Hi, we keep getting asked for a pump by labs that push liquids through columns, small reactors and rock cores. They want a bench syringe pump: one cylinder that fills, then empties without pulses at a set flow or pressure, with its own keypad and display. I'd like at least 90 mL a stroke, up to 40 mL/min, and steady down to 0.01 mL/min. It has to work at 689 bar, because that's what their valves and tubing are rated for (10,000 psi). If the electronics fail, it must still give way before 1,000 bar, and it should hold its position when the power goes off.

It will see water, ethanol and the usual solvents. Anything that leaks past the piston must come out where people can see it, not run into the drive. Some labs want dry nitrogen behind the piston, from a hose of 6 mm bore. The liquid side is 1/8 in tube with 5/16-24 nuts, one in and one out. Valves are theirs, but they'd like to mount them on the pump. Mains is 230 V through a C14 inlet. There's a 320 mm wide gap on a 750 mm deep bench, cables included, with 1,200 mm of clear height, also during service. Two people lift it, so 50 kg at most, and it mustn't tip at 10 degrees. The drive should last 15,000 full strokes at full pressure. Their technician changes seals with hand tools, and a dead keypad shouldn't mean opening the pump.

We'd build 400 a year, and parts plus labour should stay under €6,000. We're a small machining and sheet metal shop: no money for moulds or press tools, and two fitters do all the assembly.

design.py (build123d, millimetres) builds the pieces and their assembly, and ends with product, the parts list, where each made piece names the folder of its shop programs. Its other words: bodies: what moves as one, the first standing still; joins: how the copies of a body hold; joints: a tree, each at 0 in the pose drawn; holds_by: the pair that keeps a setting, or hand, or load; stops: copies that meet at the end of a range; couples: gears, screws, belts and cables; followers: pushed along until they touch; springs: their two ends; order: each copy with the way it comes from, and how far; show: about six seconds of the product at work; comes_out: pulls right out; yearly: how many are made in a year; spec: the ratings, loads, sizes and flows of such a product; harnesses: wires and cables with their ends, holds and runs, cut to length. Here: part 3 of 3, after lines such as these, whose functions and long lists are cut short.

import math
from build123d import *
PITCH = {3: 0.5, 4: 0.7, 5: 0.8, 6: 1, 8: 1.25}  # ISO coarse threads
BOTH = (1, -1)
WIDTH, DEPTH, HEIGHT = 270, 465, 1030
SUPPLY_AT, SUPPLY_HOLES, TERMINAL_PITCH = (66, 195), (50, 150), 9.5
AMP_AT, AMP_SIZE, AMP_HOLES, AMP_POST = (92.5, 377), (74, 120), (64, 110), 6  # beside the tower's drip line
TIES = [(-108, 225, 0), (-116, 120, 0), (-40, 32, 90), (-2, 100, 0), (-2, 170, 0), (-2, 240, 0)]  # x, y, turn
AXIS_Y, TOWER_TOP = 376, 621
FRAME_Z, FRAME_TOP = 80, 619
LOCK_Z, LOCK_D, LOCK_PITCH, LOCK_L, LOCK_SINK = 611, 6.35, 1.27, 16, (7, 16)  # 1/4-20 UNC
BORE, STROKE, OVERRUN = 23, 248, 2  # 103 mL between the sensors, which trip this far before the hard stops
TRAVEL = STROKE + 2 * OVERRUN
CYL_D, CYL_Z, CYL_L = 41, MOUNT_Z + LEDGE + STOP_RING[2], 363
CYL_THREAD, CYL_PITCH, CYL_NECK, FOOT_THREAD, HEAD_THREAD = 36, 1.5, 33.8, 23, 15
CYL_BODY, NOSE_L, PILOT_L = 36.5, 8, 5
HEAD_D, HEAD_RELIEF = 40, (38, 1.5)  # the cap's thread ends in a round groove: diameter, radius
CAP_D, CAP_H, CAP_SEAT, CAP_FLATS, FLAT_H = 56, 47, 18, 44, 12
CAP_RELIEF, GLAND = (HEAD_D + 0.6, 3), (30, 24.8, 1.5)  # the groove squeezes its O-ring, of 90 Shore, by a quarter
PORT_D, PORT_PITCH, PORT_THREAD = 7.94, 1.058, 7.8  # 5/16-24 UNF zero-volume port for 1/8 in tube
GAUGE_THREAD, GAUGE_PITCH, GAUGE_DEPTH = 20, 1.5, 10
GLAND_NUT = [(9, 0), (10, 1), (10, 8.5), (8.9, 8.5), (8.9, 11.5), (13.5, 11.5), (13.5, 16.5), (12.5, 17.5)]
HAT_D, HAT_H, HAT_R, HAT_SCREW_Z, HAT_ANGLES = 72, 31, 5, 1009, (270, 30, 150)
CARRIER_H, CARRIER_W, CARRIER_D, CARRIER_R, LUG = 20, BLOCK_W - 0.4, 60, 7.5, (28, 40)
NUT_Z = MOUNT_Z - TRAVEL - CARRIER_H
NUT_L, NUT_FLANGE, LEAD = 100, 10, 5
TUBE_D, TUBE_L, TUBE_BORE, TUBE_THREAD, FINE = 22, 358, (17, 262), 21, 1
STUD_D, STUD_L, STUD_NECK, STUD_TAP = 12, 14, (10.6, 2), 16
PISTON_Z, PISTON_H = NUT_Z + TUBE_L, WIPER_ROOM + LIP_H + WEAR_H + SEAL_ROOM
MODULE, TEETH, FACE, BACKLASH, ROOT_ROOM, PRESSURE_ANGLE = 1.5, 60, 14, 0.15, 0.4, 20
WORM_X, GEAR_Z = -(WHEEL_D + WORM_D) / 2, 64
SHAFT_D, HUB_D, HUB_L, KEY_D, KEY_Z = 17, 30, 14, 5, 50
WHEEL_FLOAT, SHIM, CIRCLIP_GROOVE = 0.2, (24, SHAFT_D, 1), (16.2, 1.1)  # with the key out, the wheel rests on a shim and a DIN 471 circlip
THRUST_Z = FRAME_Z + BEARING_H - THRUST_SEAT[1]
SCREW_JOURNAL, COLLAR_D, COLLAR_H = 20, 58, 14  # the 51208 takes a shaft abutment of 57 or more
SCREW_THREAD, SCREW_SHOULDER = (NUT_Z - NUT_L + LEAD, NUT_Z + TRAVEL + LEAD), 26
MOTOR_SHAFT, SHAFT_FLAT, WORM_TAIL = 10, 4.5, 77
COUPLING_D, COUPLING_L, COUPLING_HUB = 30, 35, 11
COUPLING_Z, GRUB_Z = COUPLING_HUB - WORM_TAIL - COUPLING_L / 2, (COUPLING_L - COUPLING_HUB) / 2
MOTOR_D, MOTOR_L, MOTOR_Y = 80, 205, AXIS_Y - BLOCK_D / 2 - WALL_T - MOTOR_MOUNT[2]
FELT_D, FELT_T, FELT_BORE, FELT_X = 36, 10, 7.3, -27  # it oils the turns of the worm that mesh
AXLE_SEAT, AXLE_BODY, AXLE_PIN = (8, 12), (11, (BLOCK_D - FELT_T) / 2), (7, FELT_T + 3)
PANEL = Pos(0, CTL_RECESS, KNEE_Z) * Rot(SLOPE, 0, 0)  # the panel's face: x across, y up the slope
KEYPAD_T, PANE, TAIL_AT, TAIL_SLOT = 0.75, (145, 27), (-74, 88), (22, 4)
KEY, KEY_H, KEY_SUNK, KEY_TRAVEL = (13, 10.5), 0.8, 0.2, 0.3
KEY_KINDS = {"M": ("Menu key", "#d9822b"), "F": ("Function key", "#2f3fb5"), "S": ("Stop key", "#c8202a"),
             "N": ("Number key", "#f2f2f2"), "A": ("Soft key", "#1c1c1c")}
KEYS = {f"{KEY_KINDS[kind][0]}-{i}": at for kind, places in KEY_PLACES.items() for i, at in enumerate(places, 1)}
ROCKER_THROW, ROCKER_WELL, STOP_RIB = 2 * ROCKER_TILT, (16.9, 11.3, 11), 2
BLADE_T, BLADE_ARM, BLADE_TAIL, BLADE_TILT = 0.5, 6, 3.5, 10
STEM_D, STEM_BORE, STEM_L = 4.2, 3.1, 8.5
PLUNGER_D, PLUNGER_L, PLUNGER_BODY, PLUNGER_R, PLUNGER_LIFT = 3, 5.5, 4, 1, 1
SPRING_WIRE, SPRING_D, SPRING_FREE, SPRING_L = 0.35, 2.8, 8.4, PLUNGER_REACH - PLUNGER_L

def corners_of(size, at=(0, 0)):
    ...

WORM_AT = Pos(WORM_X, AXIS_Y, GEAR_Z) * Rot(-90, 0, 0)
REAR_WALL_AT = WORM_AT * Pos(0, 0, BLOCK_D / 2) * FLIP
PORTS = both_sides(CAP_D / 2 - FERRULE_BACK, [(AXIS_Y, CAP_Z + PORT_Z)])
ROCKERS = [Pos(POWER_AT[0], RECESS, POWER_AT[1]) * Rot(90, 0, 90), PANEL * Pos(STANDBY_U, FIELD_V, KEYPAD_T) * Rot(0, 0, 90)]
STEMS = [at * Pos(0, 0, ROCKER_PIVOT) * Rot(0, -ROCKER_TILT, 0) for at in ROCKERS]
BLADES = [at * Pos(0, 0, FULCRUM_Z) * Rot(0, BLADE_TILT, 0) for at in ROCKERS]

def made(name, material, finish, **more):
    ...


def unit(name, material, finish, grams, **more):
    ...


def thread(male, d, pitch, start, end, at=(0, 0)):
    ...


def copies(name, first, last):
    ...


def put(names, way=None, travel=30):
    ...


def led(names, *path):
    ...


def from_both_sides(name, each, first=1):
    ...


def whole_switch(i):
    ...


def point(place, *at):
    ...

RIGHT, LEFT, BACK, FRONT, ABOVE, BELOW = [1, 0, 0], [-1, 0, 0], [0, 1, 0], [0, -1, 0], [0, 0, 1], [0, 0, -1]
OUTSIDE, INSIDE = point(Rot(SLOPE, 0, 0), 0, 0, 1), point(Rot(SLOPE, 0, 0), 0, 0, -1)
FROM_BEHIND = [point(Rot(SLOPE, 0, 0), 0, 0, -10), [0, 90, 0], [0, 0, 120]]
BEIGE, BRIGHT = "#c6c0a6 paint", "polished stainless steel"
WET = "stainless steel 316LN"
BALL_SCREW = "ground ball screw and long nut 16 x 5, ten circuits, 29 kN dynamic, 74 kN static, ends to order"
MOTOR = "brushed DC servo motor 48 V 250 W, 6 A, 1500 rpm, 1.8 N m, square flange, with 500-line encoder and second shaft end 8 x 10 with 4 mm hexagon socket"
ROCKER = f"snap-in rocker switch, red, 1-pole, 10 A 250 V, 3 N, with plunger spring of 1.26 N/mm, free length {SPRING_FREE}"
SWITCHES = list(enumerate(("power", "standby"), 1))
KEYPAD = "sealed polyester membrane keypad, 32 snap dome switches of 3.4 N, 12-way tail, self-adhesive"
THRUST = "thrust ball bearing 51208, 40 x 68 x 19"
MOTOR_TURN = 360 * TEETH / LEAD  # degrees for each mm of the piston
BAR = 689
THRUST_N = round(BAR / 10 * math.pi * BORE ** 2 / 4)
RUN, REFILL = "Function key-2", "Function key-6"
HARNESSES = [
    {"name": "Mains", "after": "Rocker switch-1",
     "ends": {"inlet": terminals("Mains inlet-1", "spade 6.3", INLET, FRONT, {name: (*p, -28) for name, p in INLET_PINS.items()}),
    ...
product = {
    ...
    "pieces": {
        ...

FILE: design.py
        **made("Base plate", "aluminium 6061-T6", "aluminium"), **made("Motor mount", "aluminium 6061-T6", "aluminium"),
        **made("Motor wall", "aluminium 6061-T6", "aluminium"), **made("Rear wall", "aluminium 6061-T6", "aluminium"),
        **made("Worm", "nitriding steel 31CrMoV9", "polished steel"), **made("Worm wheel", "bronze CuSn12", "bronze"),
        **made("Thrust collar", "steel C45", "blackened steel"),
        **made("Shear key", "brass C360", "brass"), **made("Felt axle", "brass C360", "brass"), **made("Felt wheel", "felt", "white felt"),
        **made("Carrier", "bronze CuSn12", "bronze", threads=[thread(False, TUBE_D, FINE, 0, CARRIER_H)]),
        **made("Flag", "steel DC01", "zinc steel"),
        **made("Push tube", "stainless steel 17-4PH", "stainless steel",
               threads=[thread(True, TUBE_D, FINE, 0, TUBE_THREAD), thread(False, STUD_D, FINE, TUBE_L - STUD_TAP, TUBE_L)]),
        **made("Piston", WET, "stainless steel",
               threads=[thread(True, STUD_D, FINE, -STUD_L, -STUD_NECK[1]), thread(False, STUD_D, FINE, PISTON_H - STUD_TAP, PISTON_H)]),
        **made("Retainer", WET, "stainless steel", threads=[thread(True, STUD_D, FINE, -STUD_L, -STUD_NECK[1])]),
        # The wear ring's PEEK is a graphite-filled grade
        **made("Wear ring", "PEEK", "#3a3632 plastic"),
        **made("Cylinder", WET, BRIGHT,
               threads=[thread(True, CYL_THREAD, CYL_PITCH, NOSE_L, FOOT_THREAD), thread(True, HEAD_D, CYL_PITCH, CYL_L - HEAD_THREAD, CYL_L)]),
        **made("Cap", WET, BRIGHT,
               threads=[thread(False, HEAD_D, CYL_PITCH, 0, CAP_SEAT - CAP_RELIEF[1]), thread(False, GAUGE_THREAD, GAUGE_PITCH, CAP_H - GAUGE_DEPTH, CAP_H)]),
        **made("Transducer gasket", "stainless steel 316L", "gold"),
        **made("Transducer nut", "stainless steel 17-4PH", "stainless steel", threads=[thread(True, GAUGE_THREAD, GAUGE_PITCH, 0, GLAND_NUT[2][1])]),
        **made("Transducer housing", "aluminium 6061-T6", BEIGE), **made("Transducer cover", "aluminium 3003-H14", BEIGE),

        # Ball nut and radial bearings are drawn without their balls
        "Ball screw": unit(BALL_SCREW, "bearing steel", "bright steel", 950,
                           threads=[thread(True, 16, LEAD, *[z - KEY_Z for z in SCREW_THREAD]),
                                    thread(True, SCREW_JOURNAL, 1, GEAR_Z + FACE / 2 + WHEEL_FLOAT - KEY_Z, FRAME_Z + 2 - KEY_Z)]),
        "Ball nut": unit(BALL_SCREW, "bearing steel", "grey steel", 380, threads=[thread(False, 16, LEAD, -NUT_L, 0)]),
        "Thrust bearing race": unit(THRUST, "bearing steel 100Cr6", "ground steel", 104),
        "Thrust bearing balls": unit(THRUST, "bearing steel 100Cr6", "bright steel", 70),
        "Thrust bearing washer": unit(THRUST, "bearing steel 100Cr6", "ground steel", 106),
        "Screw bearing outer": {"bought": "BEARING 6004"}, "Screw bearing inner": {"bought": "BEARING 6004"},
        "Worm bearing outer": {"bought": "BEARING 6003"}, "Worm bearing inner": {"bought": "BEARING 6003"},
        "Lock nut": unit("self-locking slotted shaft nut KM4, M20 x 1", "steel", "zinc steel", 19, threads=[thread(False, 20, 1, 0, 6)]),
        "Wheel shim": unit("shim ring 17 x 24 x 1, steel, DIN 988", "steel", "bright steel", 1.8),
        "Wheel circlip": unit("shaft circlip DIN 471 17 x 1, groove 16.2 x 1.1", "spring steel", "blackened steel", 0.9, flexible=True),
        # The wave washer is drawn as the room that it takes when fitted
        "Wave washer": unit("wave spring washer for a 35 mm bearing, 34.6 x 29, 2.5 free, 60 N at 1", "spring steel", "blackened steel", 0.9),
        "Coupling": unit("backlash-free jaw coupling 30 x 35, bores 10, set screw hubs, 7.5 N m", "aluminium", "aluminium", 50,
                         threads=[{"male": False, "d": 5, "pitch": PITCH[5], "from": [0, -COUPLING_D / 2, s * GRUB_Z], "to": [0, -MOTOR_SHAFT / 2, s * GRUB_Z]} for s in BOTH]),
        "Motor": unit(MOTOR, "steel", "black paint", 4330),
        "Motor shaft": unit(MOTOR, "steel", "bright steel", 115),
        "Transducer": unit("button pressure transducer 1000 bar, 5 V strain gauge bridge, solder pins", "stainless steel 17-4PH", "stainless steel", 30),
        "Limit sensor": unit("slotted optical sensor 5 V, 5 mm slot, with leads", "pbt", "black plastic", 4),
        "Piston seal": unit("spring-energised piston seal 18 x 23 x 4, graphite-filled PTFE, 700 bar", "PTFE", "black plastic", 1.3, flexible=True),
        "Wiper seal": unit("spring-energised piston seal 20 x 23 x 3, graphite-filled PTFE", "PTFE", "black plastic", 0.6, flexible=True),
        "Rod seal": {"bought": "ORING 22x2", "material": "rubber FFKM"},
        "Cap seal": {"bought": "ORING 26x2", "material": "rubber FFKM"},
        "Ferrule": unit("ferrule for 1/8 in tube, stainless 316", "stainless steel 316", "stainless steel", 0.4),
        "Port nut": unit("zero-volume tube nut 1/8 in, 5/16-24", "stainless steel 316", "stainless steel", 5, threads=[thread(True, PORT_D, PORT_PITCH, 0, 9)]),
        "Cable bush": unit("strain relief grommet, hole 6.5, cable 4.4", "rubber", "#c6c0a6 rubber", 0.5),
        "Power supply": unit("cased switching power supply 230 V to 48 V 350 W", "aluminium", "aluminium", 760,
                             threads=[thread(False, 4, PITCH[4], 0, 5, p) for p in corners_of(SUPPLY_HOLES)]),
        "Mains inlet": unit("IEC appliance inlet C14, 10 A, with fuse, snap-in, 2 mm panel", "pa6", "black plastic", 17),
        # The switch's brass tabs, with fulcrum and fixed contact, are drawn as one with its housing
        "Rocker switch": unit(ROCKER, "pa66", "black plastic", 2.9), "Rocker": unit(ROCKER, "pc", "#b02020 plastic", 1.1),
        "Rocker spring": unit(ROCKER, "spring steel", "bright steel", 0.06), "Rocker plunger": unit(ROCKER, "pa66", "white plastic", 0.04),
        "Contact blade": unit(ROCKER, "brass", "silver", 0.2),
        "Keypad": unit(KEYPAD, "PET", "#2b2b2e plastic", 20),
        **{name: unit(KEYPAD, "PET", f"{colour} plastic", 0.1) for name, colour in KEY_KINDS.values()},
        "Board post": unit("male-female hexagon standoff M3 x 6 + 6, 5.5 across flats, brass", "brass", "brass", 1.4,
                           threads=[thread(True, 3, PITCH[3], -6, -0.75), thread(False, 3, PITCH[3], 1.5, AMP_POST)]),
        # The display is made to order for the window; a stock 40 x 4 module is 190 x 54
        "Display": unit("LCD module 40 x 4 with LED backlight, 166 x 28, 5 V 0.5 W", "glass", "#2a2750 plastic", 70),
        "Link socket": unit("D-sub 25 panel socket, solder cups", "steel", "zinc steel", 12),
        "Signal socket": unit("D-sub 9 panel socket, solder cups", "steel", "zinc steel", 6),
        "Jack screw": unit("D-sub hexagon jack screw M3 x 7", "brass", "nickel", 1, threads=[thread(True, 3, PITCH[3], -7, 0)]),
        "Foot": unit("rubber foot 38 x 20 with steel washer, screw hole M6, 36 kg", "rubber", "black rubber", 23),
        "Tie mount": unit("self-adhesive cable tie mount 19 x 19", "pa66", "white plastic", 1),
        "Lock screw": unit("socket set screw 1/4-20 x 5/8, flat point", "steel", "blackened steel", 3, threads=[thread(True, LOCK_D, LOCK_PITCH, -LOCK_L, 0)]),
        "Cover washer": unit("heavy washer DIN 7349 M4, 12 x 1.6", "steel", BEIGE, 1.2),
        "Earth tab": unit("angled push-on tab 6.3 x 0.8, hole M4", "brass", "tin", 1),
        "Earth washer": unit("toothed lock washer DIN 6798 M4", "spring steel", "zinc steel", 0.15),
        "Cover screw": {"bought": "ISO7380 M4x10", "finish": "zinc steel"}, "Top screw": {"bought": "ISO7380 M3x6", "finish": "zinc steel"},
        "Case screw": {"bought": "ISO7380 M4x6", "finish": BEIGE},
        **{name: {"bought": size} for name, size in {
            "Case nut": "CLINCH M4", "Foot nut": "CLINCH M6", "Foot screw": "ISO7380 M6x12", "Floor screw": "ISO7380 M6x25",
            "Plate screw": "ISO7380 M6x12", "Wall dowel": "ISO2338 6x24", "Mount dowel": "ISO2338 6x24", "Mount screw": "ISO4762 M5x20",
            "Frame screw": "ISO4762 M8x16", "Dowel": "ISO2338 10x20", "Sensor screw": "ISO7380 M3x8",
            "Clip": "DIN6799 4", "Set screw": "ISO4026 M5x10", "Wall screw": "ISO4762 M6x25", "Motor screw": "ISO4762 M5x20",
            "Carrier screw": "ISO4762 M5x20", "Flag screw": "ISO7380 M3x6", "Housing screw": "ISO4762 M4x10",
            "Supply screw": "ISO7380 M4x6", "Earth stud": "STUD M4x12", "Earth nut": "ISO4032 M4", "Standoff": "STANDOFF M3x8",
            "Board screw": "ISO7380 M3x6", "Post screw": "ISO7380 M3x5", "Jack nut": "ISO4032 M3", "Controller foot": "FOOT 20x8"}.items()},
    },
    "bodies": {
        "frame": ["Base pan-1"],
        "worm": ["Worm-1", "Motor shaft-1", "Coupling-1", *copies("Set screw", 1, 2), *copies("Worm bearing inner", 1, 2)],
        "screw": ["Ball screw-1", "Worm wheel-1", "Shear key-1", "Clip-1", "Wheel shim-1", "Wheel circlip-1", "Lock nut-1",
                  "Thrust collar-1", "Thrust bearing washer-1", *copies("Screw bearing inner", 1, 2)],
        "ram": ["Ball nut-1", "Carrier-1", *copies("Carrier screw", 1, 6), "Flag-1", *copies("Flag screw", 1, 2), "Push tube-1", "Piston-1",
                "Wear ring-1", "Piston seal-1", "Wiper seal-1", "Retainer-1"],
        "cage": ["Thrust bearing balls-1"], "oiler": ["Felt wheel-1"],
        **{name: [f"Rocker-{i}", f"Rocker spring-{i}"] for i, name in SWITCHES}, "outlet nut": ["Port nut-1"], "inlet nut": ["Port nut-2"],
        **{f"{name} plunger": [f"Rocker plunger-{i}"] for i, name in SWITCHES}, **{f"{name} blade": [f"Contact blade-{i}"] for i, name in SWITCHES},
        **{name.lower(): [name] for name in KEYS},
    },
    # The set screws, the screws of motor, walls, carrier and flag, and the push tube's foot take thread locker;
    # the fluid end's threads take anti-seize, ball screw, thrust bearing, carrier and rod seal grease, and the felt wheel oil. None is listed
    "joins": [
        *[[name, "Base pan-1", "press"] for name in [*copies("Case nut", 1, 4), *copies("Foot nut", 1, 4), *copies("Earth stud", 1, 2)]],
        ["Earth stud-3", "Case top-1", "press"],
        *[[name, "Controller pan-1", "press"] for name in copies("Case nut", 5, 8) + copies("Standoff", 1, 10)],
        *[[name, "Base pan-1", "glue"] for name in copies("Tie mount", 1, len(TIES))],
        *[[name, "Controller pan-1", "glue"] for name in ["Keypad-1", "Display window-1", *copies("Controller foot", 1, 4)]], ["Overlay-1", "Keypad-1", "glue"],
        *[[name, "Case top-1", "rests"] for name in copies("Controller foot", 1, 4)],
        *[[f"Dowel-{i + 1}", "Mounting block-1" if i % 4 > 1 else "Bearing block-1", "press"] for i in range(8)],
        *[[f"Screw bearing outer-{i}", "Bearing block-1", "press"] for i in (1, 2)],
        *[[f"Screw bearing inner-{i}", "Ball screw-1", "press"] for i in (1, 2)],
        *[[f"Worm bearing inner-{i}", "Worm-1", "press"] for i in (1, 2)],
        *[[name, "Bearing block-1", "press"] for name in copies("Wall dowel", 1, 4)], *[[name, "Motor mount-1", "press"] for name in copies("Mount dowel", 1, 2)],
        ["Worm bearing outer-1", "Motor wall-1", "press"], ["Wheel circlip-1", "Ball screw-1", "snap"], ["Drain tube-1", "Mounting block-1", "glue"],
        ["Felt axle-1", "Rear wall-1", "press"], ["Purge tube-1", "Mounting block-1", "glue"], ["Cable bush-1", "Transducer housing-1", "snap"],
        ["Clip-1", "Shear key-1", "snap"], ["Clip-2", "Felt axle-1", "snap"], ["Purge cap-1", "Purge tube-1", "press"],
        ["Mains inlet-1", "Base pan-1", "snap"], ["Rocker switch-1", "Base pan-1", "snap"], ["Rocker switch-2", "Controller pan-1", "snap"],
    ],
    # Cylinder, cap and lock screw unscrew for a change of seals, and have no joints here
    "joints": [
        {"name": "motor", "type": "hinge", "on": "frame", "moves": "worm", "at": point(WORM_AT, 0, 0), "axis": FRONT, "range": [0, MOTOR_TURN * TRAVEL]},
        *[{"name": name, "type": "hinge", "on": "frame", "moves": name, "at": [0, AXIS_Y, THRUST_Z], "axis": BELOW} for name in ("screw", "cage")],
        {"name": "piston", "type": "slide", "on": "frame", "moves": "ram", "at": [0, AXIS_Y, NUT_Z], "axis": ABOVE, "range": [0, TRAVEL]},
        {"name": "oiler", "type": "hinge", "on": "frame", "moves": "oiler", "at": point(REAR_WALL_AT, FELT_X, 0, AXLE_BODY[1] + FELT_T / 2), "axis": BACK},
        *[{"name": name, "type": "hinge", "on": "frame", "moves": name, "at": point(STEMS[i - 1], 0, 0), "axis": LEFT, "range": [0, ROCKER_THROW],
           "holds_by": [f"Contact blade-{i}", f"Rocker plunger-{i}"]} for i, name in SWITCHES],
        *[{"name": f"{name} plunger", "type": "slide", "on": name, "moves": f"{name} plunger", "at": point(STEMS[i - 1], 0, 0, -STEM_L),
           "axis": list(Plane(STEMS[i - 1]).z_dir), "range": [0, PLUNGER_LIFT]} for i, name in SWITCHES],
        *[{"name": f"{name} blade", "type": "hinge", "on": "frame", "moves": f"{name} blade", "at": point(BLADES[i - 1], 0, 0), "axis": RIGHT,
           "range": [0, 2 * BLADE_TILT]} for i, name in SWITCHES],
        *[{"name": name, "type": "screw", "on": "frame", "moves": name, "at": point(at, 0, 0), "axis": way, "pitch": PORT_PITCH, "range": [0, 2400], "comes_out": True}
          for name, at, way in zip(("outlet nut", "inlet nut"), PORTS, (RIGHT, LEFT))],
        *[{"name": name.lower(), "type": "slide", "on": "frame", "moves": name.lower(), "at": point(PANEL, *at), "axis": INSIDE, "range": [0, KEY_TRAVEL]}
          for name, at in KEYS.items()],
    ],
    "stops": [{"joint": "piston", "at": 0, "between": ["Ball nut-1", "Ball screw-1"]}, {"joint": "piston", "at": TRAVEL, "between": ["Carrier-1", "Mounting block-1"]},
              *[{"joint": name, "at": at, "between": [f"Rocker-{i}", f"Rocker switch-{i}"]} for i, name in SWITCHES for at in (0, ROCKER_THROW)],
              *[{"joint": f"{name} blade", "at": at, "between": [f"Contact blade-{i}", f"Rocker switch-{i}"]} for i, name in SWITCHES for at in (0, 2 * BLADE_TILT)]],
    "couples": [
        {"follows": "screw", "drive": "motor", "ratio": 1 / TEETH, "between": ["Worm wheel-1", "Worm-1"]},
        {"follows": "piston", "drive": "screw", "ratio": LEAD / 360, "between": ["Ball nut-1", "Ball screw-1"]},
        {"follows": "oiler", "drive": "motor", "between": ["Felt wheel-1", "Worm-1"], "friction": True},
    ],
    # The plunger follows the blade, and its spring tips the blade either way, to the side on which the plunger stands
    "followers": [follower for i, name in SWITCHES for way in BOTH for follower in (
        {"joint": f"{name} plunger", "between": [f"Rocker plunger-{i}", f"Contact blade-{i}"], "toward": -1},
        {"joint": f"{name} blade", "between": [f"Contact blade-{i}", f"Rocker plunger-{i}"], "toward": way})],
    "springs": [{"copy": f"Rocker spring-{i}", "from": [name, point(STEMS[i - 1], 0, 0)], "to": [f"{name} plunger", point(STEMS[i - 1], 0, 0, -SPRING_L)]}
                for i, name in SWITCHES],
    "order": [
        put("Base pan-1"),
        put(copies("Case nut", 1, 2), LEFT, 5), put(copies("Case nut", 3, 4), RIGHT, 5),
        put(copies("Foot nut", 1, 4) + copies("Tie mount", 1, len(TIES)), ABOVE), put(copies("Earth stud", 1, 2), BELOW),
        put(copies("Foot", 1, 4), BELOW), put(copies("Foot screw", 1, 4), BELOW),
        led("Base plate-1", [0, 0, 50], [0, -40, 0], [0, 0, 80]), put(copies("Plate screw", 1, 4), BELOW),
        {"group": "worm", "steps": [
            put("Motor wall-1"), put(["Worm bearing outer-1", "Worm bearing inner-1"], BACK), put("Worm-1", BACK, 40),
            put(["Worm bearing outer-2", "Worm bearing inner-2"], BACK), put("Coupling-1", FRONT), put("Set screw-1", ABOVE)]},
        {"group": "motor mount", "steps": [put("Motor mount-1"), put(copies("Mount dowel", 1, 2), BACK)]},
        {"group": "rear wall", "steps": [
            put("Rear wall-1"), put("Wave washer-1", FRONT), put("Felt axle-1", FRONT), put("Felt wheel-1", FRONT), put("Clip-2", LEFT)]},
        {"group": "mounting block", "steps": [put("Mounting block-1"), put("Rod seal-1", BELOW), put(["Purge tube-1", "Drain tube-1"], BACK)]},
        {"group": "right plate", "steps": [
            put("Side plate-1"), put(copies("Limit sensor", 1, 2), LEFT), put(copies("Sensor screw", 1, 4), LEFT)]},
        {"group": "tower", "steps": [
            put("Bearing block-1"), *[put([f"Screw bearing outer-{i}", f"Screw bearing inner-{i}"], BELOW) for i in (1, 2)],
            put(["Thrust bearing race-1", "Thrust bearing balls-1", "Thrust bearing washer-1"], ABOVE), put("Thrust collar-1", ABOVE),
            put(["Ball screw-1", "Ball nut-1"], ABOVE, 120),
            put("Lock nut-1", BELOW, 45), put("Worm wheel-1", BELOW, 40), put("Wheel shim-1", BELOW), put("Wheel circlip-1", BELOW),
            put("Shear key-1", LEFT, 70), put("Clip-1", BELOW),
            put("Carrier-1", ABOVE, 260), *[led([f"Carrier screw-{i}" for i in some], [0, 0, -25], [s * 60, 0, 0]) for s, some in ((1, (1, 2, 6)), (-1, (3, 4, 5)))],
            put("Flag-1", BACK), put(copies("Flag screw", 1, 2), BACK),
            put("Push tube-1", ABOVE, 260), put("@right plate", RIGHT), put("Side plate-2", LEFT),
            put("@mounting block", ABOVE, 110), *from_both_sides("Dowel", 4), *from_both_sides("Frame screw", 8),
            put("Stop ring-1", ABOVE, 100),
            put("@worm", LEFT, 100), put(copies("Wall dowel", 1, 2), FRONT), put(copies("Wall screw", 1, 3), FRONT),
            put("@rear wall", BACK, 70), put(copies("Wall dowel", 3, 4), BACK), put(copies("Wall screw", 4, 6), BACK),
            put("@motor mount", FRONT, 45), put(copies("Mount screw", 1, 4), FRONT, 60),
            put(["Motor-1", "Motor shaft-1"], FRONT), put(copies("Motor screw", 1, 4), FRONT, MOTOR_L), put("Set screw-2", ABOVE, 45)]},
        led("@tower", [0, 0, 8], [0, -20, 0], [0, 0, 120]), put(copies("Floor screw", 1, 4), BELOW),
        put("Power supply-1", ABOVE, 120), put(copies("Supply screw", 1, 4), BELOW),
        put(copies("Board post", 1, 4), ABOVE), put("Amplifier board-1", ABOVE, 110), put(copies("Post screw", 1, 4), ABOVE),
        put("Mains inlet-1", BACK, 40), put(whole_switch(1), FRONT),
        put(copies("Earth washer", 1, 2), ABOVE), put(copies("Earth nut", 1, 2), ABOVE),
        put(["Link socket-1", "Signal socket-1"], BACK), put(copies("Jack screw", 1, 4), BACK), put(copies("Jack nut", 1, 4), FRONT, 8),
        {"group": "piston", "steps": [
            put("Piston-1"), put("Wiper seal-1", BELOW), put("Wear ring-1", ABOVE),
            put("Piston seal-1", ABOVE), put("Retainer-1", ABOVE)]},
        put("@piston", ABOVE), put("Cylinder-1", ABOVE, 125), put("Lock screw-1", FRONT, 40),
        {"group": "cap", "steps": [put("Cap-1"), put("Cap seal-1", BELOW)]},
        put("@cap", ABOVE), put("Transducer gasket-1", ABOVE), put("Transducer-1", ABOVE), put("Transducer nut-1", ABOVE, 40),
        put("Transducer housing-1", ABOVE), put(copies("Housing screw", 1, 2), ABOVE, 50), put("Cable bush-1", BACK),
        *from_both_sides("Ferrule", 1), *from_both_sides("Port nut", 1),
        {"group": "top", "steps": [put("Case top-1"), put("Earth stud-3", ABOVE), *[put(name, BELOW) for name in ("Earth tab-1", "Earth washer-3", "Earth nut-3")]]},
        led("@top", [0, 0, 45], [0, -DEPTH, 0]), *from_both_sides("Case screw", 2),
        put("Front cover-1", FRONT, 60), put("Rear cover-1", BACK, 70), *from_both_sides("Cover washer", 2), *from_both_sides("Cover screw", 2),
        put("Purge cap-1", BACK), put("Transducer cover-1", ABOVE), *[put(f"Top screw-{i}", point(Rot(0, 0, a), 1, 0)) for i, a in enumerate(HAT_ANGLES, 1)],
        {"group": "controller", "steps": [
            put("Controller pan-1"), *[led(copies("Case nut", i, i + 1), [-3 * s, 0, 0], [0, 0, 12], [20 * s, 0, 0]) for i, s in ((5, 1), (7, -1))],
            put(copies("Standoff", 1, 10), OUTSIDE), *[put(name, OUTSIDE) for name in (["Keypad-1", *KEYS], "Display window-1", "Overlay-1")],
            put(copies("Controller foot", 1, 4), BELOW),
            put(whole_switch(2), OUTSIDE), *[led(names, *FROM_BEHIND) for names in ("Display-1", "Controller board-1", copies("Board screw", 1, 10))],
            put(["Link socket-2", "Signal socket-2"], BACK), put(copies("Jack screw", 5, 8), BACK), put(copies("Jack nut", 5, 8), FRONT, 8),
            put("Controller hood-1", ABOVE, 125), *from_both_sides("Case screw", 2, 5)]},
        put("@controller", ABOVE),
    ],
    "harnesses": HARNESSES,
    "show": [
        {"move": {"power": ROCKER_THROW}, "seconds": 0.4}, {"move": {"standby": ROCKER_THROW}, "seconds": 0.4}, {"light": True, "seconds": 0.4},
        {"move": {RUN.lower(): KEY_TRAVEL}, "seconds": 0.2}, {"move": {RUN.lower(): 0}, "seconds": 0.2},
        {"move": {"motor": MOTOR_TURN * (OVERRUN + STROKE)}, "seconds": 2.5, "steady": True},
        {"move": {REFILL.lower(): KEY_TRAVEL}, "seconds": 0.2}, {"move": {REFILL.lower(): 0}, "seconds": 0.2},
        {"move": {"motor": MOTOR_TURN * OVERRUN}, "seconds": 2, "steady": True},
    ],

    "spec": {
        "size": [WIDTH, 470, HEIGHT], "grams": 42000, "volts": 230, "watts": 200, "bar": BAR, "range_c": [5, 40],
        "wetted": ["Cylinder-1", "Cap-1", "Cap seal-1", "Retainer-1", "Piston-1", "Piston seal-1", "Transducer-1",
                   "Transducer gasket-1", "Ferrule-1", "Ferrule-2"],
        "meets": ["water", "ethanol", "solvents"],
        "mates": [["Cap-1", "5/16-24"]],
        "work": [{"drive": "motor", "by": "motor", "out": "piston", "travel": TRAVEL, "newtons": THRUST_N, "rated": 1800}],
        "loads": [{"in": "Cylinder-1", "bar": BAR}, {"in": "Cap-1", "bar": BAR}, {"joint": "piston", "newtons": THRUST_N}],
        "flows": [{"of": "water", "bar": BAR, "in": point(PORTS[1], 0, 0), "out": point(PORTS[0], 0, 0), "bore": 1.5}],
        "acts": [
            # The nuts are run in finger-tight; a wrench then adds a quarter turn that sets the ferrule
            *[{"act": "fitting nut", "joint": name, "from": 2400, "to": 0, "grip": f"Port nut-{i}", "at": point(PORTS[i - 1], 0, 0, 11), "hold": "Cap-1",
               "by": [[f"Port nut-{i}", f"Ferrule-{i}"]], "curve": [[2400, 10], [90, 15], [0, 550]], "source": "worked"} for i, name in ((2, "inlet nut"), (1, "outlet nut"))],
            *[{"act": f"{name} rocker on", "joint": name, "from": 0, "to": ROCKER_THROW, "grip": f"Rocker-{i}", "at": point(ROCKERS[i - 1], 6, 0, 4.5), "hold": case,
               "by": [f"Rocker spring-{i}", [f"Rocker plunger-{i}", f"Contact blade-{i}"]],
               "curve": [[0, 3], [8.4, 2], [11.6, -0.5], [19.5, -1.2], [ROCKER_THROW, 3]], "source": "worked"}
              for i, name, case in ((1, "power", "Base pan-1"), (2, "standby", "Controller pan-1"))],
            *[{"act": "key press", "joint": name.lower(), "from": 0, "to": KEY_TRAVEL, "grip": name, "at": point(PANEL, *KEYS[name], KEYPAD_T - KEY_SUNK + KEY_H), "hold": "Controller pan-1",
               "by": ["snap dome of the bought keypad"], "curve": [[0, 0.3], [0.18, 3.4], [0.26, 1.7], [KEY_TRAVEL, 4]], "source": "the dome's rated force"}
              for name in (REFILL, "Number key-1", RUN, "Stop key-1")],
        ],
    },
}
